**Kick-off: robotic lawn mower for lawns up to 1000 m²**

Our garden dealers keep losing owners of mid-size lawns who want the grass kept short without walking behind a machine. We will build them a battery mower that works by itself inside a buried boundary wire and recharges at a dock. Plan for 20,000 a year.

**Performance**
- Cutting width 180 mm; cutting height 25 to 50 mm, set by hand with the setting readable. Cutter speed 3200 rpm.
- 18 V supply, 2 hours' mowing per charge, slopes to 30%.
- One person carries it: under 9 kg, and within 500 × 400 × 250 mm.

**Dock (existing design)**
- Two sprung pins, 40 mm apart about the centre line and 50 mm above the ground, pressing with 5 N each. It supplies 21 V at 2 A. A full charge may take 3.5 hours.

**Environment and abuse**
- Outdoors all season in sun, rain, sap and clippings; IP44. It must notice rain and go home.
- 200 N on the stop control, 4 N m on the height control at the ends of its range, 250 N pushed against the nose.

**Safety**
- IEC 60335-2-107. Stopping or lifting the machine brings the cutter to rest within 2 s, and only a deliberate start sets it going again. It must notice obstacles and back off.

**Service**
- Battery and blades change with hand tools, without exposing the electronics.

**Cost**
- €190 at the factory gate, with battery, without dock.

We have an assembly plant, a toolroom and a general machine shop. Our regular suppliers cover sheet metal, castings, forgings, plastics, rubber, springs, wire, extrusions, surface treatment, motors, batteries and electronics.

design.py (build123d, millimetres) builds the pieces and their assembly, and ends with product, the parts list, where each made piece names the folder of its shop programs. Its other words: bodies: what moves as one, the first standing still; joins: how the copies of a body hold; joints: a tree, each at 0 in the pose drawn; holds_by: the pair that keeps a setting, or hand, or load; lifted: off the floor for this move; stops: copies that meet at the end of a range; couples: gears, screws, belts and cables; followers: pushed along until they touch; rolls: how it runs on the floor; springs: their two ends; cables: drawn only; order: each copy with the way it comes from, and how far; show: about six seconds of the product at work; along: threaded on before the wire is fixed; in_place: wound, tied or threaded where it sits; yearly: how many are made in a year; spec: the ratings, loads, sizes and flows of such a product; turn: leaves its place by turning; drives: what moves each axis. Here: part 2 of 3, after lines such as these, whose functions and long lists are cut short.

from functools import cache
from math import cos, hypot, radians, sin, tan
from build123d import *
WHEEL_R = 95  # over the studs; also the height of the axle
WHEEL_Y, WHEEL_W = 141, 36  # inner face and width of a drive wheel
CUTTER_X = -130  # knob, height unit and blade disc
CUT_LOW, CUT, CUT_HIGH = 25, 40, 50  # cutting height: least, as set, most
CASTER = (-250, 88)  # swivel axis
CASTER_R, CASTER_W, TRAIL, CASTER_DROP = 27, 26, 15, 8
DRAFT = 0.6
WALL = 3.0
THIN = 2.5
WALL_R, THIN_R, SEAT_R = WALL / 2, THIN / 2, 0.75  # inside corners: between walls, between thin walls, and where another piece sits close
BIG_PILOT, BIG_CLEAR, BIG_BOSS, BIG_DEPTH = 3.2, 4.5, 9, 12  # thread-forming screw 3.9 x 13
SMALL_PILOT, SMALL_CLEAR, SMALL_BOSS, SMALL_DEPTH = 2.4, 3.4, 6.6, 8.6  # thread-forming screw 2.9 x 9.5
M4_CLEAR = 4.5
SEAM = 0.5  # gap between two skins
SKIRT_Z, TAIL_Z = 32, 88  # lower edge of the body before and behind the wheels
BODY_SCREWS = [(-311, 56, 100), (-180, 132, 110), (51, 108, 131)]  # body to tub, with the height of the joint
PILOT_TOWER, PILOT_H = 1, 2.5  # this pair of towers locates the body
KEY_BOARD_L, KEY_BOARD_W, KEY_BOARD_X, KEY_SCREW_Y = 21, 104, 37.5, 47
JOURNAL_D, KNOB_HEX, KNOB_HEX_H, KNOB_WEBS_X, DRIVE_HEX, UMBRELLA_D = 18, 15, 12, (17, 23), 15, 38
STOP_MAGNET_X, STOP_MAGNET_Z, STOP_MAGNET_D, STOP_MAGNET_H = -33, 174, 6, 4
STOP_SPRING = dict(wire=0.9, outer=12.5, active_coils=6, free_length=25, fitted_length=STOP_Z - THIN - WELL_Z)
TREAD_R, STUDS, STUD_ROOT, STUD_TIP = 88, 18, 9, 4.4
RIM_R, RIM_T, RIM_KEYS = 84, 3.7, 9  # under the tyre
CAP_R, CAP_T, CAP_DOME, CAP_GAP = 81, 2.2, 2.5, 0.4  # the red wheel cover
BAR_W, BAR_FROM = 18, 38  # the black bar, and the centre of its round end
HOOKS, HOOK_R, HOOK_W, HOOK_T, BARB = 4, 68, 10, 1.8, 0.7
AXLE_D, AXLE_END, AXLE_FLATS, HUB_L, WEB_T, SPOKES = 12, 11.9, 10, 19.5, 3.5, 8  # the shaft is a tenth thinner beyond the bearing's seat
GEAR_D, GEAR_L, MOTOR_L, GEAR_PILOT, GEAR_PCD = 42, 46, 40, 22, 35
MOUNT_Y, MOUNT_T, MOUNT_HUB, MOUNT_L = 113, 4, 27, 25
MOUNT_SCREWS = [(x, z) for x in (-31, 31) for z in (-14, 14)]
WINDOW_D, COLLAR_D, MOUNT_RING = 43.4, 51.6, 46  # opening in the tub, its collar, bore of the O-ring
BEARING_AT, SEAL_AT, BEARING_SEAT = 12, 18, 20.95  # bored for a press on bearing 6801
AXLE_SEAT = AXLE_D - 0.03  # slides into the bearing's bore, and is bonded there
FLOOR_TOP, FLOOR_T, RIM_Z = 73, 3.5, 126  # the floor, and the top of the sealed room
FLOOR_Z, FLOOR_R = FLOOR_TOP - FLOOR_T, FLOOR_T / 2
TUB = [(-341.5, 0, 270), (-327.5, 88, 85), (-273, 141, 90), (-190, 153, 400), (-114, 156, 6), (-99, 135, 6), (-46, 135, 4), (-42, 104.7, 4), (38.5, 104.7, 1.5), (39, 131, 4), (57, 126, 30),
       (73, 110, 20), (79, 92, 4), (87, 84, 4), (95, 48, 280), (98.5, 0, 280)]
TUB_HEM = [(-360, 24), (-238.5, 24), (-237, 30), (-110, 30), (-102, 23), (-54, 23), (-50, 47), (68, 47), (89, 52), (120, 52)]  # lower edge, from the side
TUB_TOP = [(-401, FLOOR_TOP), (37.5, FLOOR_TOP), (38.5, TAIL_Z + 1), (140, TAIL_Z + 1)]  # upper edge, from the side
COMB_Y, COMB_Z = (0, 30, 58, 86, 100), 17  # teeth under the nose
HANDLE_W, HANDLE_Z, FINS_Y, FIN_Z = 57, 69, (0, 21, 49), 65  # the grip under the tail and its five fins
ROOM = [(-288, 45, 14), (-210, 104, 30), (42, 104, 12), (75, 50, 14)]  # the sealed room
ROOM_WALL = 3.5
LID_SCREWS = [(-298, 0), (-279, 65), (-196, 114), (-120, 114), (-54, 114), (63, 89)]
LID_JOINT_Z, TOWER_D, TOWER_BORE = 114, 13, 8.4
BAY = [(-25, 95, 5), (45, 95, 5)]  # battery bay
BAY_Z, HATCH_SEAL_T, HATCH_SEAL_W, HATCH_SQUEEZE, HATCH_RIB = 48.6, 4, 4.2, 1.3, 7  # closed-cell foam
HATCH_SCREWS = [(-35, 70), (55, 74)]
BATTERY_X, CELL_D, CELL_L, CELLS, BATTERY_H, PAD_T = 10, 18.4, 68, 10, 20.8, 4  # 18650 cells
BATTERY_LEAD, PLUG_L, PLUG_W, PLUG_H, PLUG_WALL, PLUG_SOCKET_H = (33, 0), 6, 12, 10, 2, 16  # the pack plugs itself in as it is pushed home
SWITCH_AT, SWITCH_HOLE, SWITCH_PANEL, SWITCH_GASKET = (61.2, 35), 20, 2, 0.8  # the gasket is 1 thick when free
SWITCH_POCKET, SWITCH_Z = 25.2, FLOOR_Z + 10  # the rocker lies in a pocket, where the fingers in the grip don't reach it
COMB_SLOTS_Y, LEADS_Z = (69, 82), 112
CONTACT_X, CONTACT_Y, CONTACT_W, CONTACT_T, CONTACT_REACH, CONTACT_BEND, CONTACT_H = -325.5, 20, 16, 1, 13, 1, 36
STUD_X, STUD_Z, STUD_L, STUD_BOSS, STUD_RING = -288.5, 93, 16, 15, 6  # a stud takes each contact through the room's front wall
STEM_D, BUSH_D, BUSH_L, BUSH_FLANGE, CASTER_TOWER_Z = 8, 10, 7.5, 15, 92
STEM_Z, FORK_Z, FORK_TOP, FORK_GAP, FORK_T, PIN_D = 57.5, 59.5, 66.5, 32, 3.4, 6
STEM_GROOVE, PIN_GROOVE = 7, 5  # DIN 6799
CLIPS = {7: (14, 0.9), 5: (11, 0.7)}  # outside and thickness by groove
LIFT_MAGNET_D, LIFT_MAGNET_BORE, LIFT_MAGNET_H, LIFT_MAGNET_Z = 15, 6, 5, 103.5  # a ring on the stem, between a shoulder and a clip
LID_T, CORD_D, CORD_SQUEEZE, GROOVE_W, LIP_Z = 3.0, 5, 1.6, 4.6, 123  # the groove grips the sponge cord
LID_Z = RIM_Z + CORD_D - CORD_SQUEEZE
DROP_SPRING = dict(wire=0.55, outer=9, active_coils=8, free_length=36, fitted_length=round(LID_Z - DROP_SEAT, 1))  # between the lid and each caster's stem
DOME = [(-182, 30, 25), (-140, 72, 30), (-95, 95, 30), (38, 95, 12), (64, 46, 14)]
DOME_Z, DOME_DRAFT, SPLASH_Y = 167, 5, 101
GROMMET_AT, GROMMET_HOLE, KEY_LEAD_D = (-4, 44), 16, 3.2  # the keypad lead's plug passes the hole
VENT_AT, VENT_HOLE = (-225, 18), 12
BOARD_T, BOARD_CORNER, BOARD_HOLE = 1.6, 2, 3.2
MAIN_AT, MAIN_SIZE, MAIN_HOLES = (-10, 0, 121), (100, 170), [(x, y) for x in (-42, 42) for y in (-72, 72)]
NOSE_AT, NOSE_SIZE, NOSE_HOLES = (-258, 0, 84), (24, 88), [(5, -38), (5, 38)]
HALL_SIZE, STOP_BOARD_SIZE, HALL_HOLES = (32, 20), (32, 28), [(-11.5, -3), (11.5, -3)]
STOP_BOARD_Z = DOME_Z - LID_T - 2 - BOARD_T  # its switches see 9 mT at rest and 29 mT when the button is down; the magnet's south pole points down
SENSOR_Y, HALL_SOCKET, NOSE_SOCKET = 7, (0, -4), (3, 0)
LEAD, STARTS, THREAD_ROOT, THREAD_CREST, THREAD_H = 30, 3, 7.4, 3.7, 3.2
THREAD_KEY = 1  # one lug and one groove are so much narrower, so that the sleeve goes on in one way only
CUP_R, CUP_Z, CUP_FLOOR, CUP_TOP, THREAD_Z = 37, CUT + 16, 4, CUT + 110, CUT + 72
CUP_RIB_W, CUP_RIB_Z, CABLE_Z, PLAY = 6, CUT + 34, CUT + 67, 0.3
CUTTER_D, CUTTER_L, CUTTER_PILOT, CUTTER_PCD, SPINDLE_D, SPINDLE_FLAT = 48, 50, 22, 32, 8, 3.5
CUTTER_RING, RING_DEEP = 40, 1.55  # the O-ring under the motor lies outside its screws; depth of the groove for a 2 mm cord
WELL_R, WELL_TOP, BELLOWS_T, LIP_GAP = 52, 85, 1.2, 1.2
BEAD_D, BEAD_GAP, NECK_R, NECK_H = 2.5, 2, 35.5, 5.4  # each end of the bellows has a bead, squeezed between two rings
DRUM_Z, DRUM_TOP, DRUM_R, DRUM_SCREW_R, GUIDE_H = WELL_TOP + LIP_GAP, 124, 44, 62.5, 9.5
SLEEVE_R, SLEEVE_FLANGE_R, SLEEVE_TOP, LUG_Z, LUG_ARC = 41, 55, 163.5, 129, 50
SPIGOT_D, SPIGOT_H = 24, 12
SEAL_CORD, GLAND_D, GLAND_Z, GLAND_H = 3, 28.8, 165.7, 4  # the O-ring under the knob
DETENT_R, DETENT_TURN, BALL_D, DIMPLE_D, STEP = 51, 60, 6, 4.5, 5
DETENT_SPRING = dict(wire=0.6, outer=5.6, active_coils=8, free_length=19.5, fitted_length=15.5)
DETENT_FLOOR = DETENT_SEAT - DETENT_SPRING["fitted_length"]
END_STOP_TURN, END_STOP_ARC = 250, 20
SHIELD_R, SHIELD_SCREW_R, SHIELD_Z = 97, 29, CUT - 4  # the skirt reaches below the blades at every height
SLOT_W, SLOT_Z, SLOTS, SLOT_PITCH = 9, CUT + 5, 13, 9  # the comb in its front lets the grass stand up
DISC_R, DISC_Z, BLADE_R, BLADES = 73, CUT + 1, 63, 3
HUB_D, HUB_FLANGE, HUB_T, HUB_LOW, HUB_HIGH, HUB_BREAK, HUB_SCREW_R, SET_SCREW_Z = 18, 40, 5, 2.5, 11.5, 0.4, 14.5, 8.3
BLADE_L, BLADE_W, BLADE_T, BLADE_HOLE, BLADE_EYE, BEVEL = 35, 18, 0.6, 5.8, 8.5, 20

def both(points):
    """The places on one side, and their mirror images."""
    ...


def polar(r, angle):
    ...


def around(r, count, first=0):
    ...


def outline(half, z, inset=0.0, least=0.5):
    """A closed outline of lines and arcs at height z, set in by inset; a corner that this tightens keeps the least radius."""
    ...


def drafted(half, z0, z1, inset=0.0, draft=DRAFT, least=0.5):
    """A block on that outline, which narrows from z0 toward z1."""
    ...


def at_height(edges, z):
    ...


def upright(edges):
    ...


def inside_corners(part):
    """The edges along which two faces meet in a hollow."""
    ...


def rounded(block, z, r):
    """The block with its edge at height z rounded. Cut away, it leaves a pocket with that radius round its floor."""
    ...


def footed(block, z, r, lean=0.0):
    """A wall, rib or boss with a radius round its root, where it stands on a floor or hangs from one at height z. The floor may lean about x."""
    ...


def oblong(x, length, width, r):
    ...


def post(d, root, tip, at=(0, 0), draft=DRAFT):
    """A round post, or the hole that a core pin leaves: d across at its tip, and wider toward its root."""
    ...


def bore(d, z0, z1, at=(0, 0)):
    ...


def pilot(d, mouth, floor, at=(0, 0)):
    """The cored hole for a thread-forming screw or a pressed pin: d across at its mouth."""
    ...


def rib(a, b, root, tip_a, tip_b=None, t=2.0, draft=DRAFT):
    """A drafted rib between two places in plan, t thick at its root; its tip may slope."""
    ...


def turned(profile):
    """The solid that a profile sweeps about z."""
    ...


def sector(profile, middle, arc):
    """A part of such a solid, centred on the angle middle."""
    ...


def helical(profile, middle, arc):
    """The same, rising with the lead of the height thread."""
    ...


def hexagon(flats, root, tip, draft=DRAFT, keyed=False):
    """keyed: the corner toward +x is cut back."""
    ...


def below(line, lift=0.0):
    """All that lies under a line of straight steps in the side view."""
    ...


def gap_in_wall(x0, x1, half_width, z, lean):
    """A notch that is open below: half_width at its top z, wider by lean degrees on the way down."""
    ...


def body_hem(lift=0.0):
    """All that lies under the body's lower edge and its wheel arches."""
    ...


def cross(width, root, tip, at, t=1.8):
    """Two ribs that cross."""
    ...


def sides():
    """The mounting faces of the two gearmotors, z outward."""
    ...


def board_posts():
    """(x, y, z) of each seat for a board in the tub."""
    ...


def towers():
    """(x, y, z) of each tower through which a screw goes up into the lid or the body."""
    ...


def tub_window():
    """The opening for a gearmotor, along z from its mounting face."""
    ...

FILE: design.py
@cache
def toward_room(x, y):
    """The nearest place in the wall of the sealed room."""
    place = outline(ROOM, 0, ROOM_WALL / 2).closest_points((x, y, 0))[0]
    return place.X, place.Y


def tub_pan():
    """The floor, the guard that hangs from it, and the rim that meets the body at the tail."""
    top = TAIL_Z - SEAM
    lean = (top - FLOOR_Z) * tan(radians(DRAFT))
    with BuildPart() as pan:
        add(drafted(TUB, top, 10))
        add([rounded(drafted(TUB, FLOOR_Z, 5, FLOOR_T + 0.2 + lean, -DRAFT, FLOOR_R + 0.5), FLOOR_Z, FLOOR_R),
             rounded(drafted(TUB, FLOOR_TOP, top + 1, WALL, -DRAFT, WALL_R + 0.5), FLOOR_TOP, WALL_R)], mode=Mode.SUBTRACT)
        add([below(TUB_HEM), below([(-400, 120), (80, 120)]) - below(TUB_TOP), gap_in_wall(70, 110, HANDLE_W, HANDLE_Z, 18)], mode=Mode.SUBTRACT)
        teeth = [rib((-345, y), (-329 + y * y / 420, y), FLOOR_Z + 1, COMB_Z, t=3) & drafted(TUB, top, 10, 1) for _, y in both([(0, y) for y in COMB_Y])]
        cheeks = [rib((47, y), (89.5, y), FLOOR_Z + 1, TUB_HEM[-1][1] + 0.5, t=2.8) for _, y in both([(0, HANDLE_W + 8.5)])]
        fins = [rib((47, y), (96.5 - y * y / 600, y), FLOOR_Z + 1, FIN_Z, t=4.8, draft=18) for _, y in both([(0, y) for y in FINS_Y])]
        add(teeth + [footed(part, FLOOR_Z, SEAT_R) for part in cheeks + fins])
    return pan.part


def slab(length, width, z0, z1, at=(0, 0)):
    return Solid.make_box(length, width, z1 - z0, Plane((at[0] - length / 2, at[1] - width / 2, z0)))


def socket_hole():
    return slab(PLUG_L + 2 * PLUG_WALL + 0.3, PLUG_W + 2 * PLUG_WALL + 0.3, FLOOR_Z, FLOOR_TOP, BATTERY_LEAD)


def switch_hole():
    """The pocket for the round rocker, its hole and its keyway; the pocket's roof is as thick as the two latches take."""
    (x, y), top = SWITCH_AT, SWITCH_Z + SWITCH_PANEL
    return [rounded(post(SWITCH_POCKET, FIN_Z - 1, SWITCH_Z, SWITCH_AT), SWITCH_Z, 0.5), bore(SWITCH_HOLE, SWITCH_Z, top, SWITCH_AT), slab(1.8, 2.2, SWITCH_Z, top, (x - SWITCH_HOLE / 2, y))]


def at_studs():
    """The faces on the room's front wall that take the contacts, z inward and x up."""
    return [Plane((STUD_X, y, STUD_Z), x_dir=(0, 0, 1), z_dir=(1, 0, 0)) for _, y in both([(0, CONTACT_Y)])]


def stud_pad():
    """The flat for a contact's riser. It runs down to the floor, so that it lets the mould out."""
    return post(STUD_BOSS, 3, 0) + slab(STUD_Z - FLOOR_TOP, STUD_BOSS, 0, 3, ((FLOOR_TOP - STUD_Z) / 2, 0))


def stud_wall():
    """How thick the wall is there, at the lower edge of the washer inside."""
    return ROOM[0][0] + ROOM_WALL - STUD_X - (STUD_Z - 4.5 - FLOOR_TOP) * tan(radians(DRAFT))


def stud_hole():
    """With the seat of its O-ring, which is squeezed by 22%."""
    r = STUD_RING / 2 + 2.1
    return turned([(0, 0), (r + 0.05, 0), (r, RING_DEEP), (M4_CLEAR / 2, RING_DEEP), (M4_CLEAR / 2 - 0.06, 6), (0, 6)])


def pilot_cups():
    """Take two of the body's bosses: a round rim on the left, and on the right two cheeks, between which the body may be wider or narrower."""
    r, (x, y, z) = BIG_BOSS / 2 + 0.15, BODY_SCREWS[PILOT_TOWER]
    profile = [(r, z), (TOWER_D / 2, z), (TOWER_D / 2 - 0.05, z + PILOT_H), (r + 0.9, z + PILOT_H), (r + 0.02, z + 1)]
    cheeks = [Solid.extrude(Face(Wire.make_polygon([(x + side * u, y - 3, w) for u, w in profile])), (0, 6, 0)) & bore(TOWER_D, z, z + PILOT_H, (x, y)) for side in (-1, 1)]
    return [turned(profile).moved(Location((x, -y))), *cheeks]


def cable_comb(side):
    """Holds the long leads clear of the height sleeve."""
    comb = rib((CUTTER_X, side * (COMB_SLOTS_Y[0] - 7)), (CUTTER_X, side * (ROOM[1][1] - ROOM_WALL / 2)), FLOOR_TOP, LEADS_Z + 6, t=2.6)
    return footed(comb, FLOOR_TOP, SEAT_R) - [rib((CUTTER_X - 5, side * y), (CUTTER_X + 5, side * y), LEADS_Z + 7, LEADS_Z - 1.2, t=7, draft=3) for y in COMB_SLOTS_Y]


def make_tub():
    hatch_z, wall_at = BAY_Z - HATCH_SEAL_T + HATCH_SQUEEZE, ROOM[1][1] - ROOM_WALL / 2 - MOUNT_Y
    wall_face = ROOM[1][1] - (WHEEL_R - FLOOR_TOP) * tan(radians(DRAFT)) - MOUNT_Y
    drum = [(CUTTER_X + x, y) for x, y in around(DRUM_SCREW_R, 4, 45)]
    casters, contacts, hatch = both([CASTER]), both([(CONTACT_X, CONTACT_Y)]), both(HATCH_SCREWS)
    with BuildPart() as tub:
        add(tub_pan())
        # walls of the sealed room, the battery bay and the cutter's well
        add(footed(drafted(ROOM, FLOOR_TOP, RIM_Z) - drafted(ROOM, FLOOR_TOP, RIM_Z + 1, ROOM_WALL, -DRAFT), FLOOR_TOP, FLOOR_R) & drafted(TUB, FLOOR_TOP, RIM_Z + 1, 0.2, 0))
        add(footed(drafted(BAY, FLOOR_Z, BAY_Z, -3.2) - drafted(BAY, FLOOR_Z, BAY_Z - 1, 0, -DRAFT), FLOOR_Z, WALL_R))
        add(footed(post(2 * WELL_R + 6, FLOOR_TOP, WELL_TOP, (CUTTER_X, 0)), FLOOR_TOP, WALL_R))
        # ribs
        add([*[rib((x, y), toward_room(x, y), FLOOR_TOP, min(z, LID_JOINT_Z) - 2, t=2.4) for x, y, z in towers() + both([(*CASTER, CASTER_TOWER_Z)])],
             *[rib((x, y), (x + dx, y + dy * y / abs(y)), FLOOR_TOP, CASTER_TOWER_Z - 2, FLOOR_TOP + 1, 2.4) for x, y in casters for dx, dy in (polar(22, a) for a in (50, 125, 200))],
             *[rib(polar(WELL_R + 1.5, a), polar(DRUM_SCREW_R + 28, a), FLOOR_TOP, WELL_TOP - 2, FLOOR_TOP + 1).moved(Location((CUTTER_X, 0))) for a in range(45, 360, 90)],
             *[rib((-252, y), (CUTTER_X - ((WELL_R + 1.5) ** 2 - y * y) ** 0.5, y), FLOOR_TOP, FLOOR_TOP + 7) for y in (-24, 0, 24)],
             *[rib((x, -y), (x, y), FLOOR_TOP, FLOOR_TOP + 6, t=2.2) for x, y in ((-200, 102), (-64, 102), (-36, 102))],
             *[rib((x, y), (BAY[x > 0][0] + (1.5 if x > 0 else -1.5), y), FLOOR_Z, BAY_Z + 2) for x, y in hatch],
             *[rib((x - 6, y + dy), (x + 6, y + dy), FLOOR_TOP, FLOOR_TOP + 2) for x, y in contacts for dy in (-CONTACT_W / 2 - 1.2, CONTACT_W / 2 + 1.2)], cable_comb(-1), cable_comb(1),
             *[rib((x, y), (x, y + 3 * y / abs(y)), FLOOR_Z, BAY_Z + 3) for x, y in both([(BATTERY_X + dx, CELL_D * CELLS / 2 + 1.3) for dx in (-20, 20)])]])
        # towers, posts and bosses
        posts = [*[post(TOWER_D, FLOOR_TOP, z, (x, y)) for x, y, z in towers()], *[post(SMALL_BOSS + 0.4, FLOOR_TOP, z, (x, y)) for x, y, z in board_posts()],
                 *[post(BUSH_FLANGE, FLOOR_TOP, CASTER_TOWER_Z, at) for at in casters], *[post(BIG_BOSS, FLOOR_TOP, DRUM_Z, at) for at in drum],
                 post(SWITCH_POCKET + 5.4, FLOOR_TOP, SWITCH_Z + SWITCH_PANEL, SWITCH_AT)]
        add([footed(boss, FLOOR_TOP, WALL_R) for boss in posts])
        add([footed(boss, FLOOR_Z, THIN_R) for boss in [post(BIG_BOSS, FLOOR_Z, hatch_z, at) for at in hatch] + [post(SMALL_BOSS, FLOOR_Z, FLOOR_TOP - SMALL_DEPTH - 2, at) for at in contacts]])
        add([side * footed(post(d, wall_at, 0, at), wall_face, r, lean) for side, lean in zip(sides(), (-DRAFT, DRAFT))
             for d, r, at in [(COLLAR_D, WALL_R, (0, 0)), *[(BIG_BOSS, SEAT_R, at) for at in MOUNT_SCREWS]]])
        add([*[face * stud_pad() for face in at_studs()], *pilot_cups()])
        # openings: cutter, gearmotors, battery lead, main switch, studs, drains, caster bushes
        add([post(2 * WELL_R, FLOOR_Z, WELL_TOP, (CUTTER_X, 0)), *[side * tub_window() for side in sides()], socket_hole(), *switch_hole(), *[face * stud_hole() for face in at_studs()],
             *[bore(5, FLOOR_Z, FLOOR_TOP, at) for at in both([(80, 73)])], *[caster_bore().moved(Location(at)) for at in casters]], mode=Mode.SUBTRACT)
        # screw holes; towers and tall posts are hollow from below
        add([*[rounded(post(TOWER_BORE, FLOOR_Z, z - WALL, (x, y)), z - WALL, 0.45) + bore(BIG_CLEAR, z - WALL, z, (x, y)) for x, y, z in towers()],
             *[pilot(SMALL_PILOT, z, z - SMALL_DEPTH, (x, y)) for x, y, z in board_posts() + [(x, y, FLOOR_TOP) for x, y in contacts]],
             *[post(3.4, FLOOR_Z, z - SMALL_DEPTH - 2, (x, y)) for x, y, z in board_posts() if z > FLOOR_TOP + 20],
             *[pilot(BIG_PILOT, DRUM_Z, DRUM_Z - BIG_DEPTH, at) for at in drum], *[pilot(BIG_PILOT, hatch_z, FLOOR_Z - 1, at) for at in hatch],
             *[side * pilot(BIG_PILOT, 0, -10.2, at) for side in sides() for at in MOUNT_SCREWS]], mode=Mode.SUBTRACT)
    return tub.part


def caster_bore():
    """Seats for two flanged bushes 8 x 10."""
    r, low, high = BUSH_D / 2, FLOOR_Z + BUSH_L, CASTER_TOWER_Z - BUSH_L
    return turned([(0, FLOOR_Z), (r + 0.4, FLOOR_Z), (r, FLOOR_Z + 0.4), (r, low), (r - 0.6, low), (r - 0.4, high), (r, high), (r, CASTER_TOWER_Z - 0.4), (r + 0.4, CASTER_TOWER_Z), (0, CASTER_TOWER_Z)])


def lid_dome(depth):
    """The dome over the height unit and the main board, depth under its skin. Its wall turns evenly into the top and into the rim."""
    dome = rounded(drafted(DOME, LID_Z + (1 if depth == 0 else -1), DOME_Z - depth, depth, DOME_DRAFT), DOME_Z - depth, WALL_R + LID_T - depth)
    return footed(dome, LID_Z + LID_T - depth, WALL_R + depth)


def stop_board_place():
    """The stop sensor hangs close under the lid, its switches under the lever's magnet and its socket below."""
    return Location((STOP_MAGNET_X + SENSOR_Y, 0, STOP_BOARD_Z), (0, 0, 90))


def stop_board_seats():
    return [tuple((stop_board_place() * Location((*hole, BOARD_T))).position) for hole in HALL_HOLES]


def make_lid():
    middle, top, r, gland = ROOM_WALL / 2, LID_Z + LID_T, SPIGOT_D / 2 + 0.15, GLAND_D / 2
    screws, casters, boss_top = both(LID_SCREWS), both([CASTER]), GLAND_Z + GLAND_H + 3.3
    with BuildPart() as lid:
        add(drafted(ROOM, top, LIP_Z, middle - GROOVE_W / 2 - 2.3, 1))
        # ears for the screws and for the casters' springs, each with a gusset to the rim
        add([*[post(BIG_BOSS, top, LID_JOINT_Z, at) for at in screws], *[post(DROP_SPRING["outer"] + 3, top, LID_Z, at) for at in casters]])
        add([*[rib(at, toward_room(*at), top, LID_Z, t=7, draft=1) for at in screws + casters], *[rib(at, toward_room(*at), top, LIP_Z + 0.3, t=3) for at in screws]])
        add([part for at in casters for part in cross(DROP_SPRING["outer"] - 1.6, LID_Z + 1, LID_Z - 6, at)])
        add([rounded(drafted(ROOM, LIP_Z, LID_Z, middle + GROOVE_W / 2 + 2.2, 1), LID_Z, THIN_R),
             rounded(drafted(ROOM, LID_Z, LIP_Z, middle - GROOVE_W / 2, -DRAFT) - drafted(ROOM, LID_Z, LIP_Z, middle + GROOVE_W / 2), LID_Z, THIN_R)], mode=Mode.SUBTRACT)
        add(lid_dome(0))
        add(lid_dome(LID_T), mode=Mode.SUBTRACT)
        add([pilot(BIG_PILOT, LID_JOINT_Z, LID_Z, at) for at in screws], mode=Mode.SUBTRACT)
        add([rib((-278, y), (-192, y), LID_Z, LID_Z - 5, t=1.8) for y in (-36, 0, 36)])
        add([footed(rib((-104, y), (34, y), top, 200, t=WALL), top, WALL_R) & body_hem(1) for y in (-SPLASH_Y, SPLASH_Y)])  # splash walls behind the wheel arches
        # gland with a lead-in for the sleeve's O-ring, and over it the bearing that keeps the ring centred
        with Locations((CUTTER_X, 0)):
            add(footed(post(GLAND_D + 5, DOME_Z - 1, boss_top, draft=2), DOME_Z, WALL_R))
            add(turned([(0, DOME_Z - LID_T), (gland + 0.9, DOME_Z - LID_T), (gland + 0.02, GLAND_Z + 0.2), (gland - 0.02, GLAND_Z + GLAND_H, SEAT_R), (r + 0.4, GLAND_Z + GLAND_H), (r, GLAND_Z + GLAND_H + 0.4),
                        (r, boss_top), (0, boss_top)]), mode=Mode.SUBTRACT)
        for x, y, z in stop_board_seats():
            add([post(SMALL_BOSS, DOME_Z - 1, end, (x, y)) for end in (z, z + SMALL_DEPTH + 2)])
            add(pilot(SMALL_PILOT, z, z + SMALL_DEPTH, (x, y)), mode=Mode.SUBTRACT)
        add([bore(GROMMET_HOLE, DOME_Z - LID_T, DOME_Z, GROMMET_AT), bore(VENT_HOLE, LID_Z, top, VENT_AT)], mode=Mode.SUBTRACT)
    return lid.part


def make_lid_seal():
    """A sponge cord, drawn at its free size: the groove grips it, and the rim squeezes it by a third."""
    path = outline(ROOM, 0, ROOM_WALL / 2)
    with BuildPart() as seal:
        with BuildSketch(Plane(path @ 0, z_dir=path % 0)):
            Circle(CORD_D / 2)
        sweep(path=path)
    return seal.part


def make_hatch():
    """z = 0 is its inner face."""
    with BuildPart() as hatch:
        with BuildSketch():
            add(Face(outline(BAY, 0, -HATCH_SEAL_W - 1.6)))
            for x, y in both(HATCH_SCREWS):
                with Locations((x + (3 if x < 0 else -3), y)):
                    SlotCenterToCenter(6, BIG_BOSS + 6.6)
            with Locations(*both(HATCH_SCREWS)):
                Circle(BIG_CLEAR / 2, mode=Mode.SUBTRACT)
        extrude(amount=-WALL)
        with BuildSketch():  # a low rim seats the seal
            add(Face(outline(BAY, 0, -HATCH_SEAL_W - 1.6)))
            add(Face(outline(BAY, 0, -HATCH_SEAL_W)), mode=Mode.SUBTRACT)
            with Locations(*both(HATCH_SCREWS)):
                Rectangle(2 * BIG_BOSS, BIG_BOSS + 1, mode=Mode.SUBTRACT)
        extrude(amount=1.3)
        add([rib((x, -85), (x, 85), -WALL + 0.5, -WALL - HATCH_RIB, t=2.2, draft=2) for x in range(-15, 36, 10)])
    return hatch.part


def make_hatch_seal():
    with BuildPart() as seal:
        with BuildSketch():
            add(Face(outline(BAY, 0, -HATCH_SEAL_W)))
            add(Face(outline(BAY, 0, 0)), mode=Mode.SUBTRACT)
        extrude(amount=HATCH_SEAL_T)
    return seal.part


def make_battery():
    with BuildPart() as battery:
        with BuildSketch(Plane.YZ):
            with Locations((0, BATTERY_H / 2)):
                with GridLocations(CELL_D, 0, CELLS, 1):
                    Circle(CELL_D / 2 + 0.7)
                with GridLocations(0, BATTERY_H - 3, 1, 2):  # cell holder and protection board
                    Rectangle(CELL_D * (CELLS - 1), 3)
        extrude(amount=CELL_L / 2, both=True)
        with Locations((BATTERY_LEAD[0] - BATTERY_X, 0, BATTERY_H)):
            Box(PLUG_L, PLUG_W, PLUG_H, align=(Align.CENTER, Align.CENTER, Align.MIN))
    return battery.part


def make_battery_pad():
    with BuildPart() as pad:
        with BuildSketch():
            RectangleRounded(56, 24, 3)
        extrude(amount=PAD_T)
    return pad.part


def make_contact():
    """A plate for the dock's sprung pin, and a riser for the stud. The screw hole is the origin."""
    x, back, r, t, stud = -CONTACT_REACH, STUD_X - CONTACT_X, CONTACT_BEND, CONTACT_T, STUD_Z - FLOOR_TOP
    with BuildPart() as contact:
        with BuildSketch(Plane.XZ):
            with BuildLine():
                Line((x + r, t), (back - t - r, t))
                RadiusArc((back - t - r, t), (back - t, t + r), -r)
                Polyline((back - t, t + r), (back - t, stud + CONTACT_W / 2), (back, stud + CONTACT_W / 2), (back, t + r))
                RadiusArc((back, t + r), (back - t - r, 0), r + t)
                Line((back - t - r, 0), (x + r, 0))
                RadiusArc((x + r, 0), (x, -r), -r)
                Polyline((x, -r), (x, -CONTACT_H), (x - t, -CONTACT_H), (x - t, -r))
                RadiusArc((x - t, -r), (x + r, t), r + t)
            make_face()
        extrude(amount=CONTACT_W / 2, both=True)
        add([bore(SMALL_CLEAR, -1, 2), Solid.make_cylinder(2, 3, Plane((back - 2, 0, stud), z_dir=(1, 0, 0)))], mode=Mode.SUBTRACT)
    return contact.part


def board(size, holes):
    with BuildPart() as bare:
        with BuildSketch():
            RectangleRounded(*size, BOARD_CORNER)
            with Locations(*holes):
                Circle(BOARD_HOLE / 2, mode=Mode.SUBTRACT)
        extrude(amount=BOARD_T)
    return bare.part


def make_main_board():
    return board(MAIN_SIZE, MAIN_HOLES)


def make_boundary_board():
    return board(NOSE_SIZE, NOSE_HOLES)


def make_hall_board():
    return board(HALL_SIZE, HALL_HOLES)


def make_stop_board():
    return board(STOP_BOARD_SIZE, HALL_HOLES)


def make_keypad_board():
    return board((KEY_BOARD_L, KEY_BOARD_W), both([(0, KEY_SCREW_Y)]))


def ring_groove(d, face, way):
    """The groove in a face for an O-ring d x 2, which is squeezed by 22%."""
    return turned([(d / 2 - 0.3, face), (d / 2 + 2.4, face), (d / 2 + 2.3, face + way * RING_DEEP), (d / 2 - 0.2, face + way * RING_DEEP)])


def make_motor_mount(stock=0.0):
    """z = 0 is the face that takes the gearbox and seals on the tub; z points at the wheel. stock is left in the bearing's seat for boring."""
    hub, seat = MOUNT_HUB / 2, BEARING_SEAT / 2 - stock
    with BuildPart() as mount:
        add(drafted(oblong(0, 74, 56, 12), 0, MOUNT_T, draft=1))
        add(post(MOUNT_HUB - 0.2, MOUNT_T, MOUNT_L))
        with PolarLocations(0, 4):
            add(rib((hub - 1.5, 0), (26.5, 0), MOUNT_T - 0.5, MOUNT_L - 2, MOUNT_T + 1, 2.4))
        # from the gearbox outward: its pilot, the shoulder, bearing 6801, shaft seal 12 x 22 x 7
        add(turned([(0, 0), (GEAR_PILOT / 2 + 0.5, 0), (GEAR_PILOT / 2 + 0.1, 0.4), (GEAR_PILOT / 2 + 0.1, 2.2), (GEAR_PILOT / 2 - 0.1, BEARING_AT - 2), (9.3, BEARING_AT - 2), (9.4, BEARING_AT),
                    (seat, BEARING_AT), (seat + stock / 3, BEARING_AT + 5), (10.9, SEAL_AT - 0.2), (10.98, MOUNT_L - 0.5), (11.5, MOUNT_L), (0, MOUNT_L)]), mode=Mode.SUBTRACT)
        add(ring_groove(MOUNT_RING, 0, 1), mode=Mode.SUBTRACT)
        add([bore(M4_CLEAR, 0, MOUNT_T, at) for at in around(GEAR_PCD / 2, 4, 45) + MOUNT_SCREWS], mode=Mode.SUBTRACT)
    return mount.part


def make_gearmotor():
    r = GEAR_D / 2
    with BuildPart() as case:
        add(turned([(0, -GEAR_L - MOTOR_L), (r - 4, -GEAR_L - MOTOR_L), (r - 0.5, 3 - GEAR_L - MOTOR_L), (r - 0.5, -GEAR_L - 4), (r - 1.5, -GEAR_L - 4), (r - 1.5, -GEAR_L), (r, -GEAR_L),
                    (r, -0.5), (r - 0.5, 0), (GEAR_PILOT / 2, 0), (GEAR_PILOT / 2, 2), (AXLE_D / 2 + 0.05, 2), (AXLE_D / 2 + 0.05, -14), (0, -14)]))
        add([bore(4, -8, 0, at) for at in around(GEAR_PCD / 2, 4, 45)], mode=Mode.SUBTRACT)
    return case.part


def make_gearmotor_shaft():
    r, seat, end = AXLE_END / 2, WHEEL_Y - MOUNT_Y, WHEEL_Y - MOUNT_Y + HUB_L - 0.1  # the washer seats on steel and nips the hub
    with BuildPart() as shaft:
        add(turned([(0, -13.9), (AXLE_SEAT / 2, -13.9), (AXLE_SEAT / 2, BEARING_AT + 5), (r, BEARING_AT + 5.5), (r, end - 1.5), (r - 0.6, end), (4, end), (4, end + 12.2), (3.2, end + 13), (0, end + 13)]))
        with Locations(*both([(0, AXLE_FLATS / 2 + 2, seat)])):
            Box(AXLE_D, 4, HUB_L, align=(Align.CENTER, Align.CENTER, Align.MIN), mode=Mode.SUBTRACT)
    return shaft.part


def cap_dome(drop=0.0, r=CAP_R):
    """All under the wheel cover's dome, lowered by drop; z = 0 is the wheel's inner face."""
    with BuildPart() as dome:
        with BuildSketch(Plane.XZ):
            with BuildLine():
                crown, edge = (0, WHEEL_W + CAP_DOME - drop), (r, WHEEL_W + CAP_DOME * (1 - (r / CAP_R) ** 2) - drop)
                Polyline(crown, (0, 0), (r, 0), edge)
                TangentArc(crown, edge, tangent=(1, 0))
            make_face()
        revolve(axis=Axis.Z)
    return dome.part.rotate(Axis.Z, 180)


def wheel_bar(depth, z0):
    """The bar that shows in the wheel cover, depth under its skin."""
    shape = [(BAR_FROM - BAR_W / 2, BAR_W / 2, BAR_W / 2 - 0.5), (CAP_R + 1.5, BAR_W / 2, 1)]
    return drafted(shape, z0, WHEEL_W + 4, depth - 0.4, 1) & cap_dome(depth, CAP_R + CAP_GAP - depth)


def hook_windows(z0, z1):
    with BuildPart() as windows:
        with BuildSketch(Plane.XY.offset(z0)):
            with PolarLocations(HOOK_R - 2.4, HOOKS, 180 / HOOKS):
                Rectangle(5, HOOK_W + 0.8)
        extrude(amount=z1 - z0)
    return windows.part


def rim_keys():
    """Beads on the rim that key the tyre."""
    mid = WHEEL_W / 2
    return [sector([(RIM_R - 1, mid - 1.2), (RIM_R + 1.2, mid - 1.2), (RIM_R + 1.2, mid + 1.2), (RIM_R - 1, mid + 1.2)], 360 * k / RIM_KEYS, 180 / RIM_KEYS) for k in range(RIM_KEYS)]


def make_wheel():
    """z = 0 is the inner face."""
    mid, seat, web, inner = WHEEL_W / 2, WHEEL_W - CAP_T - 0.1, HUB_L - WEB_T, RIM_R - RIM_T
    hollow = wheel_bar(THIN, web - 1)
    with BuildPart() as wheel:
        add(turned([(0, 0), (9.3, 0), (9.6, web, WEB_T / 2), (inner - 0.3, web, WEB_T / 2), (inner, 0), (RIM_R - 0.3, 0), (RIM_R, mid), (RIM_R - 0.3, seat), (inner - 0.3, seat),
                    (inner - 0.6, HUB_L, WEB_T / 2), (0, HUB_L)]))
        add(rim_keys())
        add(footed(wheel_bar(0, HUB_L - 1), HUB_L, THIN_R))
        add(hollow.fillet(THIN_R, hollow.faces().sort_by(Axis.Z)[-1].edges()), mode=Mode.SUBTRACT)
        with PolarLocations(0, SPOKES, 180 / SPOKES):
            add([rib((8, 0), (inner + 1, 0), web + 0.5, 2, 4, 2.4), rib((16, 0), (inner + 1, 0), HUB_L - 0.5, HUB_L + 11, t=2.4)])
        with BuildSketch():
            Circle(AXLE_END / 2 + 0.05)
            Rectangle(2 * AXLE_D, AXLE_FLATS + 0.1, mode=Mode.INTERSECT)
        extrude(amount=HUB_L, mode=Mode.SUBTRACT)
        add(hook_windows(web, HUB_L), mode=Mode.SUBTRACT)
    return wheel.part

def make_tyre():
    """Moulded over the wheel's rim; the mould parts between the two staggered rows of studs."""
    w, mid, r, seat = WHEEL_W, WHEEL_W / 2, TREAD_R, WHEEL_W - CAP_T - 0.1
    with BuildPart() as tyre:
        add(turned([(RIM_R - 0.3, 0), (r - 0.3, 0), (r, mid), (r - 0.3, w), (CAP_R + CAP_GAP, w), (CAP_R + CAP_GAP, seat), (RIM_R - 0.3, seat), (RIM_R, mid)]))
        for end, first in ((w, 180 / STUDS), (0, 0)):
            sections = [Wire.make_polygon([(r - 1, -STUD_ROOT / 2 + d, z), (WHEEL_R - 0.8 - d, -STUD_TIP / 2 + d, z), (WHEEL_R - d, -STUD_TIP / 2 + 1 + d, z), (WHEEL_R - d, STUD_TIP / 2 - 1 - d, z),
                                           (WHEEL_R - 0.8 - d, STUD_TIP / 2 - d, z), (r - 1, STUD_ROOT / 2 - d, z)]) for z, d in ((mid, 0), (end, 0.2))]
            with PolarLocations(0, STUDS, first):
                add(Solid.make_loft(sections, ruled=True))
        add(rim_keys(), mode=Mode.SUBTRACT)
    return tyre.part


def make_wheel_cover():
    """Stands as on the wheel, whose inner face is z = 0. Four hooks snap behind the wheel's web."""
    catch, root = HUB_L - WEB_T - 0.1, WHEEL_W - 0.8
    seat = WHEEL_W - CAP_T  # a flat from each hook to the edge lets the mould's slide out
    hook = [(HOOK_R - HOOK_T - 0.6, root), (CAP_R - 2, root), (CAP_R - 2, seat), (HOOK_R - 0.2, seat), (HOOK_R - 0.1, catch), (HOOK_R + BARB + 0.1, catch), (HOOK_R + BARB + 0.1, catch - 0.6), (HOOK_R - 0.6, catch - 3.5), (HOOK_R - HOOK_T, catch - 3.5)]
    with BuildPart() as cap:
        add(cap_dome())
        add(cap_dome(CAP_T, CAP_R + 1), mode=Mode.SUBTRACT)
        with BuildSketch():
            with PolarLocations(BAR_FROM + 40, 1, 180 / HOOKS):
                SlotCenterToCenter(80, BAR_W + 2 * CAP_GAP)
        extrude(amount=WHEEL_W + 5, mode=Mode.SUBTRACT)
        with PolarLocations(0, HOOKS):
            add(Solid.extrude(Face(Wire.make_polygon([(r, -HOOK_W, z) for r, z in hook])), (0, 2 * HOOK_W, 0)) & rib((HOOK_R - 5, 0), (CAP_R, 0), WHEEL_W, 10, t=HOOK_W))
    return cap.part


def make_fork():
    """z = 0 is the ground; the swivel axis is z."""
    half, t = FORK_GAP / 2, FORK_T
    with BuildPart() as fork:
        with BuildSketch(Plane.XZ):
            with BuildLine():
                Polyline((-12, FORK_Z + t), (TRAIL + 9.95, FORK_Z + t), (TRAIL + 10, FORK_Z), (TRAIL + 8, CASTER_R - 5), (TRAIL + 3, CASTER_R - 9), (TRAIL - 5, CASTER_R - 8), (-13, FORK_Z), close=True)
            make_face()
        extrude(amount=half + t + 1, both=True)
        add(rib((-30, 0), (40, 0), FORK_Z + t + 1, 10, t=FORK_GAP + 2 * t + 0.6), mode=Mode.INTERSECT)
        add(rib((-40, 0), (50, 0), CASTER_R - 12, FORK_Z, t=FORK_GAP + 0.3), mode=Mode.SUBTRACT)
        add([post(STEM_D + 6.4, FORK_Z + 1, end) for end in (STEM_Z, FORK_TOP)])
        add([rib((0, 0), at, FORK_Z + 1, FORK_TOP - 0.5, FORK_Z + t + 0.5) for at in ((TRAIL + 7, 0), (0, half + 2), (0, -half - 2))])
        add(turned(stem_profile()).moved(Location((0, 0, STEM_Z))), mode=Mode.SUBTRACT)  # moulded over the knurled stem
        with Locations((TRAIL, 0, CASTER_R)):
            Cylinder(PIN_D / 2 + 0.05, 60, rotation=(90, 0, 0), mode=Mode.SUBTRACT)
    return fork.part


def make_caster_wheel():
    r, w, hub = CASTER_R, CASTER_W / 2, FORK_GAP / 2 - 0.5
    with BuildPart() as wheel:
        with BuildSketch(Plane.XZ):
            with BuildLine():
                half = [(r - 2.5, w), (r - 4.2, w), (r - 4.4, 1.5), (6.1, 1.5), (5.8, hub), (PIN_D / 2 + 0.27, hub)]
                ThreePointArc((r - 2.5, -w), (r, 0), half[0])
                Polyline(*half, (PIN_D / 2 + 0.1, 0), *[(x, -z) for x, z in half[::-1]])
            make_face()
        revolve(axis=Axis.Z)
        with PolarLocations(0, 6):
            add([rib((5, 0), (r - 3.5, 0), side, side * (w - 2), t=1.8) for side in (-1, 1)])
    return wheel.part


def stem_sizes():
    """Heights over the stem's lower end: both faces of the collar, groove for the clip that ends the drop, shoulder for the magnet, groove for its clip, top."""
    shoulder = LIFT_MAGNET_Z - STEM_Z
    return FORK_TOP - STEM_Z, FLOOR_Z - 1 - STEM_Z, CASTER_TOWER_Z + 1 + CASTER_DROP - STEM_Z, shoulder, shoulder + LIFT_MAGNET_H + 0.1, shoulder + LIFT_MAGNET_H + 6


def stem_profile():
    low, high, _, shoulder, _, top = stem_sizes()
    r, tip = STEM_D / 2 - 0.08, LIFT_MAGNET_BORE / 2 - 0.05  # loose in its bushes, so that dried sap doesn't hold it
    return [(0, 0), (r - 0.5, 0), (STEM_D / 2, 1), (STEM_D / 2, low), (6.2, low), (6.5, low + 0.3), (6.5, high - 0.3), (6.2, high), (r, high), (r, shoulder - 0.2), (r - 0.2, shoulder), (tip, shoulder),
            (tip, top - 0.5), (tip - 0.5, top), (0, top)]


def clip_groove(d, z):
    return turned([(d / 2, z), (d, z), (d, z + CLIPS[d][1] + 0.05), (d / 2, z + CLIPS[d][1] + 0.05)])


def make_stem():
    with BuildPart() as stem:
        add(turned(stem_profile()))
        add([clip_groove(STEM_GROOVE, stem_sizes()[2]), clip_groove(PIN_GROOVE, stem_sizes()[4])], mode=Mode.SUBTRACT)
    return stem.part


def caster_pin_sizes():
    """Lengths from under the head: groove for the clip, end."""
    return FORK_GAP + 7, FORK_GAP + 10


def caster_pin_profile():
    r, end = PIN_D / 2, caster_pin_sizes()[1]
    return [(0, -2), (4.5, -2), (5, -1.5), (5, 0), (r, 0), (r, end - 0.5), (r - 0.5, end), (0, end)]


def make_caster_pin():
    with BuildPart() as pin:
        add(turned(caster_pin_profile()))
        add(clip_groove(PIN_GROOVE, caster_pin_sizes()[0]), mode=Mode.SUBTRACT)
    return pin.part


# The pieces of the height unit stand about the cutter's axis, at their heights over the ground with the cut set to CUT.
def make_cup():
    r, crest, floor = CUP_R, CUP_R + THREAD_H, CUP_Z + CUP_FLOOR
    flank = [(r - 1, THREAD_ROOT / 2 + 0.7), (r - 0.15, THREAD_ROOT / 2 + 0.7), (r, THREAD_ROOT / 2, SEAT_R), (crest, THREAD_CREST / 2)]  # with a radius at its root
    ridges = [[(x, -z, *radius) for x, z, *radius in flank] + [(x, z + more, *radius) for x, z, *radius in flank[::-1]] for more in (0, 0, THREAD_KEY)]
    with BuildPart(mode=Mode.PRIVATE) as thread:
        add(bore(2 * r - 0.2, THREAD_Z - 15, CUP_TOP + 15))
        for middle in (90, 270):
            first = LUG_Z + LEAD / STARTS / 2 + LEAD * (middle - 90) / 360
            for k in range(-5, 4):
                if THREAD_Z - 6 < (z := first + k * LEAD / STARTS) < CUP_TOP + 6:
                    add(helical(ridges[k % STARTS], middle, 177).moved(Location((0, 0, z))))
        # the thread runs out on two flats, where the mould's slides meet
        with BuildSketch(Plane.XY.offset(THREAD_Z)):
            Polygon((r - 0.4, 0), (r - 3, 50), (3 - r, 50), (0.4 - r, 0), (3 - r, -50), (r - 3, -50), align=None)
        extrude(amount=CUP_TOP - THREAD_Z, mode=Mode.INTERSECT)
    with BuildPart() as cup:
        add(turned([(0, CUP_Z), (NECK_R, CUP_Z), (NECK_R, CUP_Z + NECK_H), (r, CUP_Z + NECK_H), (r, THREAD_Z - 1), (r - 0.1, THREAD_Z), (0, THREAD_Z)]))
        with PolarLocations(0, 2, 90):  # guide ribs
            add(Solid.extrude(Face(Wire.make_polygon([(r - 1, -CUP_RIB_W / 2 - 0.1, CUP_RIB_Z), (crest, -CUP_RIB_W / 2, CUP_RIB_Z), (crest, CUP_RIB_W / 2, CUP_RIB_Z), (r - 1, CUP_RIB_W / 2 + 0.1, CUP_RIB_Z)])),
                              (0, 0, THREAD_Z - 1.5 - CUP_RIB_Z)))
        fillet(upright(inside_corners(cup.part)), SEAT_R)
        add(thread.part)
        add(turned([(0, floor), (r - 3.7, floor, THIN_R), (r - 3.65, floor + 3.4), (r - 3, floor + 5.4), (r - 2.1, CUP_TOP), (0, CUP_TOP)]), mode=Mode.SUBTRACT)
        add(cable_notch(), mode=Mode.SUBTRACT)
        with PolarLocations(SHIELD_SCREW_R, 4):
            add(post(SMALL_BOSS, CUP_Z + 1, CUP_Z + SMALL_DEPTH + 1.5))
            add(pilot(SMALL_PILOT, CUP_Z, CUP_Z + SMALL_DEPTH), mode=Mode.SUBTRACT)
        add(ring_groove(CUTTER_RING, floor, -1), mode=Mode.SUBTRACT)
        add([bore(CUTTER_PILOT + 0.2, CUP_Z, floor), *[bore(M4_CLEAR, CUP_Z, floor, at) for at in around(CUTTER_PCD / 2, 4, 45)]], mode=Mode.SUBTRACT)
    return cup.part


def cable_notch():
    """The motor's cable drops into this slot in the cup."""
    return rib((CUP_R - 6, 0), (CUP_R + 6, 0), CUP_TOP + 1, CABLE_Z - 3.2, t=8, draft=1)


def make_drum():
    r, top, spigot, at = DRUM_R, DRUM_Z + WALL, WELL_R - BEAD_GAP, polar(DETENT_R, DETENT_TURN)
    with BuildPart(mode=Mode.PRIVATE) as wall:
        add(turned([(r - 0.4, DRUM_Z), (r + 2.8, DRUM_Z), (r + 2.4, DRUM_TOP), (r + 0.5, DRUM_TOP), (r, DRUM_TOP - 0.5)]))  # the chamfer clears the radius under the sleeve's flange
        # boss for the detent, and the end stop on its two webs
        add(post(BALL_D + 4.4, DRUM_Z, DRUM_TOP - 0.2, at))
        add([rib(polar(r + 1, a), polar(SLEEVE_FLANGE_R + 2, a), DRUM_Z, DRUM_TOP - 1, t=2.6) for a in (END_STOP_TURN + side * (END_STOP_ARC / 2 - 3) for side in (-1, 1))])
        add(sector([(SLEEVE_FLANGE_R + 0.4, DRUM_Z), (SLEEVE_FLANGE_R + 4.4, DRUM_Z), (SLEEVE_FLANGE_R + 4, DRUM_TOP + THIN), (SLEEVE_FLANGE_R + 0.8, DRUM_TOP + THIN)], END_STOP_TURN, END_STOP_ARC))
        fillet(upright(inside_corners(wall.part)), WALL_R)
    with BuildPart() as drum:
        with BuildSketch(Plane.XY.offset(DRUM_Z)):
            Circle(WELL_R + 5)
            with Locations(at):
                Circle(BALL_D + 2)
            with Locations(polar(SLEEVE_FLANGE_R - 6, END_STOP_TURN)):
                Circle(16)
            with PolarLocations(DRUM_SCREW_R - 5, 4, 45):
                SlotCenterToCenter(10, 12)
            with PolarLocations(DRUM_SCREW_R, 4, 45):
                Circle(BIG_CLEAR / 2, mode=Mode.SUBTRACT)
        extrude(amount=WALL)
        add(wall.part)
        add(post(2 * CUP_R + 5.4, top, DRUM_Z + GUIDE_H))
        fillet(at_height(inside_corners(drum.part), top), THIN_R)
        add(turned([(spigot - 2.4, DRUM_Z), (spigot - 2.3, DRUM_Z - 5), (spigot - 0.7, DRUM_Z - 5), (spigot - 0.02, DRUM_Z - 3.8), (spigot + 0.02, DRUM_Z)]))  # squeezes the bellows' bead against the well
        fillet(at_height(inside_corners(drum.part), DRUM_Z), SEAT_R)
        add(post(2 * (CUP_R + PLAY), DRUM_Z + GUIDE_H, DRUM_Z), mode=Mode.SUBTRACT)
        add(rib((0, -CUP_R - THREAD_H - 1), (0, CUP_R + THREAD_H + 1), DRUM_Z + GUIDE_H + 1, DRUM_Z - 1, t=CUP_RIB_W + 2 * PLAY + 0.2), mode=Mode.SUBTRACT)  # ways for the cup's ribs
        add(rib((CUP_R - 2, 0), (r + 6, 0), DRUM_TOP + 1, top, t=12, draft=1), mode=Mode.SUBTRACT)  # way for the cable
        add([rib(polar(r + 1, a), polar(WELL_R + 4, a), top - 0.5, DRUM_TOP - 6, top + 1) for a in (20, 100, 160, 200, 280, 340)])
        add([post(BALL_D + 0.2, DRUM_TOP, DETENT_FLOOR, at), pilot(3.8, DETENT_FLOOR, top, at)], mode=Mode.SUBTRACT)  # pocket for the detent
    return drum.part


def knob_range():
    """Turning the knob anticlockwise, seen from above, lowers the cut."""
    return [(CUT - CUT_HIGH) * 360 / LEAD, (CUT - CUT_LOW) * 360 / LEAD]


def lug_window(middle):
    """The room over a lug of the sleeve, open to the top."""
    r, low, high = SLEEVE_R, LUG_Z - 8, SLEEVE_TOP + 1
    finger = turned([(r - 6, low), (r + 0.1, low), (r + 0.6, high), (r - 9, high)]) & rib((15, 0), (r + 10, 0), high, low, t=43, draft=3.2)
    return (finger - helical([(r - 12, LUG_Z - 25), (r + 2, LUG_Z - 25), (r + 2, LUG_Z), (r - 12, LUG_Z)], 0, 2 * LUG_ARC)).rotate(Axis.Z, middle)


def make_sleeve():
    r, low, slope = SLEEVE_R, DRUM_TOP - 3.5, tan(radians(30))
    tip = (LEAD / STARTS - THREAD_ROOT) / 2 + PLAY * slope - 0.25
    root = tip + (r + 0.1 - CUP_R - PLAY) * slope
    lugs = [[(CUP_R + PLAY, z), (r - 0.2, z - 0.35, SEAT_R), (r + 0.7, z - 3), (r + 0.7, LUG_Z + root + 2), (r + 0.1, LUG_Z + root, SEAT_R), (CUP_R + PLAY, LUG_Z + tip)]
            for z in (LUG_Z - tip + less for less in (THREAD_KEY, 0, 0))]
    socket = hexagon(DRIVE_HEX, SLEEVE_TOP + SPIGOT_H, SLEEVE_TOP, keyed=True)
    with BuildPart() as sleeve:
        add(turned([(r, low), (DRUM_R - 0.35, low), (DRUM_R - 0.3, DRUM_TOP, SEAT_R), (SLEEVE_FLANGE_R, DRUM_TOP), (SLEEVE_FLANGE_R, DRUM_TOP + THIN), (r + 2.9, DRUM_TOP + THIN, THIN_R), (r + 2.5, SLEEVE_TOP),
                    (GLAND_D / 2 - 0.25, SLEEVE_TOP, SEAT_R), (GLAND_D / 2 - 0.3, GLAND_Z), (SPIGOT_D / 2 + 0.05, GLAND_Z), (SPIGOT_D / 2 - 0.05, SLEEVE_TOP + SPIGOT_H - 1), (SPIGOT_D / 2 - 0.6, SLEEVE_TOP + SPIGOT_H), (0, SLEEVE_TOP + SPIGOT_H),
                    (0, SLEEVE_TOP - THIN), (r - 0.4, SLEEVE_TOP - THIN, THIN_R)]))
        add(turned([(9, SLEEVE_TOP - THIN), (11.8, SLEEVE_TOP - THIN), (11.6, SLEEVE_TOP - 0.3, SEAT_R), (9.2, SLEEVE_TOP - 0.3, SEAT_R)]), mode=Mode.SUBTRACT)  # cores out the seal's shoulder
        add([socket.fillet(SEAT_R, socket.edges() - socket.faces().sort_by(Axis.Z)[-1].edges()), post(DRIVE_HEX - 2, SLEEVE_TOP + SPIGOT_H, SLEEVE_TOP + SPIGOT_H - 3.2, draft=45)], mode=Mode.SUBTRACT)
        for k in range(STARTS):
            add(lug_window(90 + 360 * k / STARTS), mode=Mode.SUBTRACT)
            add(helical(lugs[k], 90 + 360 * k / STARTS, LUG_ARC))
        with PolarLocations(DETENT_R, LEAD // STEP, DETENT_TURN):
            add(bore(DIMPLE_D, DRUM_TOP, DRUM_TOP + THIN), mode=Mode.SUBTRACT)
        least, most = knob_range()
        tab = [(SLEEVE_FLANGE_R - 1, DRUM_TOP), (SLEEVE_FLANGE_R + 4, DRUM_TOP), (SLEEVE_FLANGE_R + 4, DRUM_TOP + THIN), (SLEEVE_FLANGE_R - 1, DRUM_TOP + THIN)]
        add(sector(tab, END_STOP_TURN + 180 - (least + most) / 2, 360 - (most - least) - END_STOP_ARC))
    return sleeve.part


def bellows_line():
    """The middle of the bellows' wall: up the cup's neck, out under its shoulder, five folds, up the well and over its edge."""
    half = BELLOWS_T / 2
    low, high, lip = CUP_Z + NECK_H - half, WELL_TOP - 5.5, WELL_TOP + LIP_GAP / 2
    folds = [(WELL_R - 2 if k % 2 else CUP_R + 5.5, low + (high - low) * k / 5) for k in range(6)]
    return [(NECK_R + half, CUP_Z + 1.5), (NECK_R + half, low), *folds, (WELL_R - half, high), (WELL_R - half, lip), (WELL_R + 3, lip)]


def make_bellows():
    """The beads are drawn at their free size."""
    line, t = bellows_line(), BELLOWS_T
    folds, (_, foot), (_, low), (_, high) = line[2:-3], line[0], line[1], line[-3]
    with BuildPart() as bellows:
        add(turned([(r - t, z) for r, z in folds] + [(r + t, z) for r, z in folds[::-1]]))
        add(turned([(NECK_R, foot), (NECK_R + t, foot), (NECK_R + t, low - t / 2), (folds[0][0] + t, low - t / 2), (folds[0][0] + t, low + t / 2), (NECK_R, low + t / 2)]))
        add(turned([(folds[-1][0] - t, high - t / 2), (WELL_R, high - t / 2), (WELL_R, WELL_TOP), (line[-1][0], WELL_TOP), (line[-1][0], DRUM_Z), (WELL_R - t, DRUM_Z), (WELL_R - t, high + t / 2),
                    (folds[-1][0] - t, high + t / 2)]))
        with BuildSketch(Plane.XZ):
            with Locations((NECK_R + BEAD_D / 2 - 0.1, foot), (WELL_R - BEAD_D / 2 + 0.1, WELL_TOP - 1.3)):
                Circle(BEAD_D / 2)
        revolve(axis=Axis.Z)
    return bellows.part


def make_cutter_motor():
    """z = 0 is its face."""
    r = CUTTER_D / 2
    with BuildPart() as case:
        add(turned([(5.05, -2), (CUTTER_PILOT / 2, -2), (CUTTER_PILOT / 2, 0), (r, 0), (r, 7), (r - 0.6, 7), (r - 0.6, CUTTER_L - 8), (r, CUTTER_L - 8), (r, CUTTER_L - 2), (r - 2, CUTTER_L), (0, CUTTER_L),
                    (0, CUTTER_L - 6), (5.05, CUTTER_L - 6)]))
        add([bore(4, 0, 8, at) for at in around(CUTTER_PCD / 2, 4, 45)], mode=Mode.SUBTRACT)
    return case.part


def make_cutter_shaft():
    """z = 0 is the shoulder for the hub."""
    r, end, top = SPINDLE_D / 2 - 0.01, 0.5 - HUB_LOW - HUB_HIGH, CUP_Z + CUP_FLOOR + CUTTER_L - 6.1 - (DISC_Z + WALL + HUB_HIGH)
    with BuildPart() as shaft:
        add(turned([(2, end), (r - 0.5, end), (r, end + 0.5), (r, 0), (5, 0), (5, top), (0, top), (0, end + 9), (2, end + 9)]))
        with Locations((SPINDLE_FLAT + 1, 0, -0.5)):
            Box(2, SPINDLE_D, 20, align=(Align.CENTER, Align.CENTER, Align.MAX), mode=Mode.SUBTRACT)
    return shaft.part


def shield_line():
    return [(CUTTER_PCD / 2 + 7.5, CUP_Z), (SHIELD_R - 13, CUP_Z), (SHIELD_R - 0.7, CUP_Z - 7), (SHIELD_R, SHIELD_Z)]


def shield_slots():
    turns = [180 + SLOT_PITCH * (k - (SLOTS - 1) / 2) for k in range(SLOTS)]
    return [rib(polar(SHIELD_R - 6, a), polar(SHIELD_R + 2, a), SHIELD_Z, SLOT_Z, t=SLOT_W, draft=5) for a in turns]


def make_shield():
    (hole, top), (shoulder, _), (edge, knee), (r, low) = shield_line()
    gland = NECK_R + BEAD_GAP
    with BuildPart() as shield:
        add(turned([*shield_line(), (r - THIN + 0.2, low), (edge - THIN + 0.2, knee - 1.5), (shoulder - 0.7, top - THIN), (hole, top - THIN)]))
        add([*[bore(SMALL_CLEAR, top - THIN, top, at) for at in around(SHIELD_SCREW_R, 4)], *shield_slots()], mode=Mode.SUBTRACT)
        add(turned([(gland, top - 1), (gland + 2.3, top - 1), (gland + 2.2, top + 3.6), (gland + 0.7, top + 3.6), (gland + 0.03, top + 2.4)]))  # squeezes the bellows' bead on the cup's neck
        add(turned([(WELL_R + 6, top - 1), (WELL_R + 8, top - 1), (WELL_R + 7.9, top + 3), (WELL_R + 6.1, top + 3)]))
        add([rib(polar(WELL_R + 7, a), polar(shoulder - 1, a), top - 1, top + 2.8, top + 0.5, 1.8) for a in range(0, 360, 30)])
    return shield.part


def make_hub():
    """z = 0 is the face that takes the disc."""
    r, flange, c = HUB_D / 2, HUB_FLANGE / 2, HUB_BREAK
    b = SPINDLE_D / 2
    with BuildPart() as hub:
        add(turned([(b, c - HUB_LOW), (b + c, -HUB_LOW), (r - c, -HUB_LOW), (r, c - HUB_LOW), (r, 0), (flange - c, 0), (flange, c), (flange, HUB_T - c), (flange - c, HUB_T), (r, HUB_T),
                    (r, HUB_HIGH - c), (r - c, HUB_HIGH), (b + c, HUB_HIGH), (b, HUB_HIGH - c)]))
        add([bore(4, 0, HUB_T, at) for at in around(HUB_SCREW_R, 3, 60)], mode=Mode.SUBTRACT)
        add(Solid.make_cylinder(2, HUB_D / 2 + 0.5, Plane((0, 0, SET_SCREW_Z), z_dir=(1, 0, 0))), mode=Mode.SUBTRACT)
    return hub.part


def make_disc():
    """z = 0 is its underside."""
    r, ring_r = DISC_R, HUB_FLANGE / 2 + 1.2
    with BuildPart() as disc:
        add(turned([(HUB_D / 2 + 0.1, 0), (r, 0), (r - 0.2, 7), (r - 2.4, 7), (r - 2.6, WALL), (HUB_D / 2 + 0.1, WALL)]))
        add(turned([(ring_r, 1), (ring_r + 2.2, 1), (ring_r + 2, 11), (ring_r + 0.2, 11)]))  # keeps grass off the shaft
        with PolarLocations(0, 3 * BLADES):
            add(rib((ring_r + 1, 0), (r - 1.5, 0), 1, 8, 6))
        with PolarLocations(BLADE_R, BLADES):
            add(post(10.5, 1, 9))
            add([bore(5, 0, 6), bore(4.4, 6, 9)], mode=Mode.SUBTRACT)  # heat-set insert M4
        add([bore(M4_CLEAR, 0, WALL, at) for at in around(HUB_SCREW_R, 3, 60)], mode=Mode.SUBTRACT)
    return disc.part


def make_blade():
    """Double-edged and reversible. The pivot is the origin."""
    w, run = BLADE_W / 2, BLADE_T / tan(radians(BEVEL))
    with BuildPart() as blade:
        with BuildSketch(Plane.YZ.offset(-BLADE_EYE)):
            Polygon((-w, 0), (w, 0), (w - run, BLADE_T), (run - w, BLADE_T), align=None)
        extrude(amount=BLADE_L)
        add([bore(BLADE_HOLE, 0, BLADE_T, (x, 0)) for x in (0, BLADE_L - 2 * BLADE_EYE)], mode=Mode.SUBTRACT)
    return blade.part


# Bought parts, drawn to their sizes
def make_tapping_screw(d, length):
    with BuildPart() as screw:
        add(turned([(0, -length), (0.1 * d, -length), (d / 2, 0.8 * d - length), (d / 2, 0), (0.95 * d, 0), (0.95 * d, 0.48 * d), (0.63 * d, 0.83 * d), (0, 0.83 * d)]))
    return screw.part


def make_machine_screw(length, head):
    with BuildPart() as screw:
        add(turned([(0, -length), (1.55, -length), (2, 0.5 - length), (2, 0), *head, (0, head[-1][1])]))
    return screw.part


CAP_HEAD = [(3.5, 0), (3.5, 3.6), (3.15, 4)]
BUTTON_HEAD = [(3.8, 0), (3.8, 0.33), (3.45, 0.88), (1.55, 2.2)]


def make_set_screw():
    return make_machine_screw(5, [(1, 0)])


def make_blade_screw():
    """z = 0 is the face of its shoulder."""
    with BuildPart() as screw:
        add(turned([(0, -7), (1.55, -7), (2, -6.5), (2, 0), (2.75, 0), (2.75, 1), (4.75, 1), (4.75, 2), (3, 3.4), (0, 3.4)]))
    return screw.part


def make_ring(bore_d, outside, height, z=0.0):
    """A washer, insert, bearing ring or coil spring."""
    with BuildPart() as part:
        with BuildSketch(Plane.XY.offset(z)):
            Circle(outside / 2)
            if bore_d:
                Circle(bore_d / 2, mode=Mode.SUBTRACT)
        extrude(amount=height)
    return part.part


def make_spring(size):
    return make_ring(size["outer"] - 2 * size["wire"], size["outer"], size["fitted_length"])


def make_stop_spring():
    return make_spring(STOP_SPRING)


def make_detent_spring():
    return make_spring(DETENT_SPRING)


def make_drop_spring():
    return make_spring(DROP_SPRING)


def make_clip(groove):
    outside, thickness = CLIPS[groove]
    with BuildPart() as clip:
        with BuildSketch():
            Circle(outside / 2)
            Circle(groove / 2, mode=Mode.SUBTRACT)
            with Locations((outside / 2, 0)):
                Rectangle(outside, 0.85 * groove, mode=Mode.SUBTRACT)
        extrude(amount=thickness)
    return clip.part


def make_lock_nut():
    with BuildPart() as nut:
        add([hexagon(13, 0, 6.8, 0), post(10.4, 6.8, 9.2, draft=20)])
        add(bore(8, 0, 9.2), mode=Mode.SUBTRACT)
    return nut.part


def make_nut(d, flats, height):
    with BuildPart() as nut:
        add(hexagon(flats, 0, height, 0))
        add(bore(d, 0, height), mode=Mode.SUBTRACT)
    return nut.part


def make_stud():
    """z = 0 is the sheet's far face."""
    with BuildPart() as stud:
        add(turned([(0, 0), (2, 0), (2, STUD_L - 0.5), (1.55, STUD_L), (0, STUD_L)]))
    return stud.part


def make_o_ring(bore_d, cord):
    with BuildPart() as seal:
        Torus((bore_d + cord) / 2, cord / 2)
    return seal.part


def make_ball():
    with BuildPart() as ball:
        Sphere(BALL_D / 2)
    return ball.part


def make_shaft_seal():
    r = AXLE_D / 2
    with BuildPart() as seal:
        add(turned([(r + 4.65, 0), (r + 5, 0.7), (r + 5, 6.3), (r + 4.65, 7), (r + 3.8, 7), (r + 3.6, 2), (r + 2.1, 2), (r + 2.5, 5.6), (r + 1.6, 6.6), (r - 0.1, 5), (r + 1.4, 2), (r - 0.05, 0.7), (r - 0.05, 0.3), (r + 1.5, 0)]))
    return seal.part
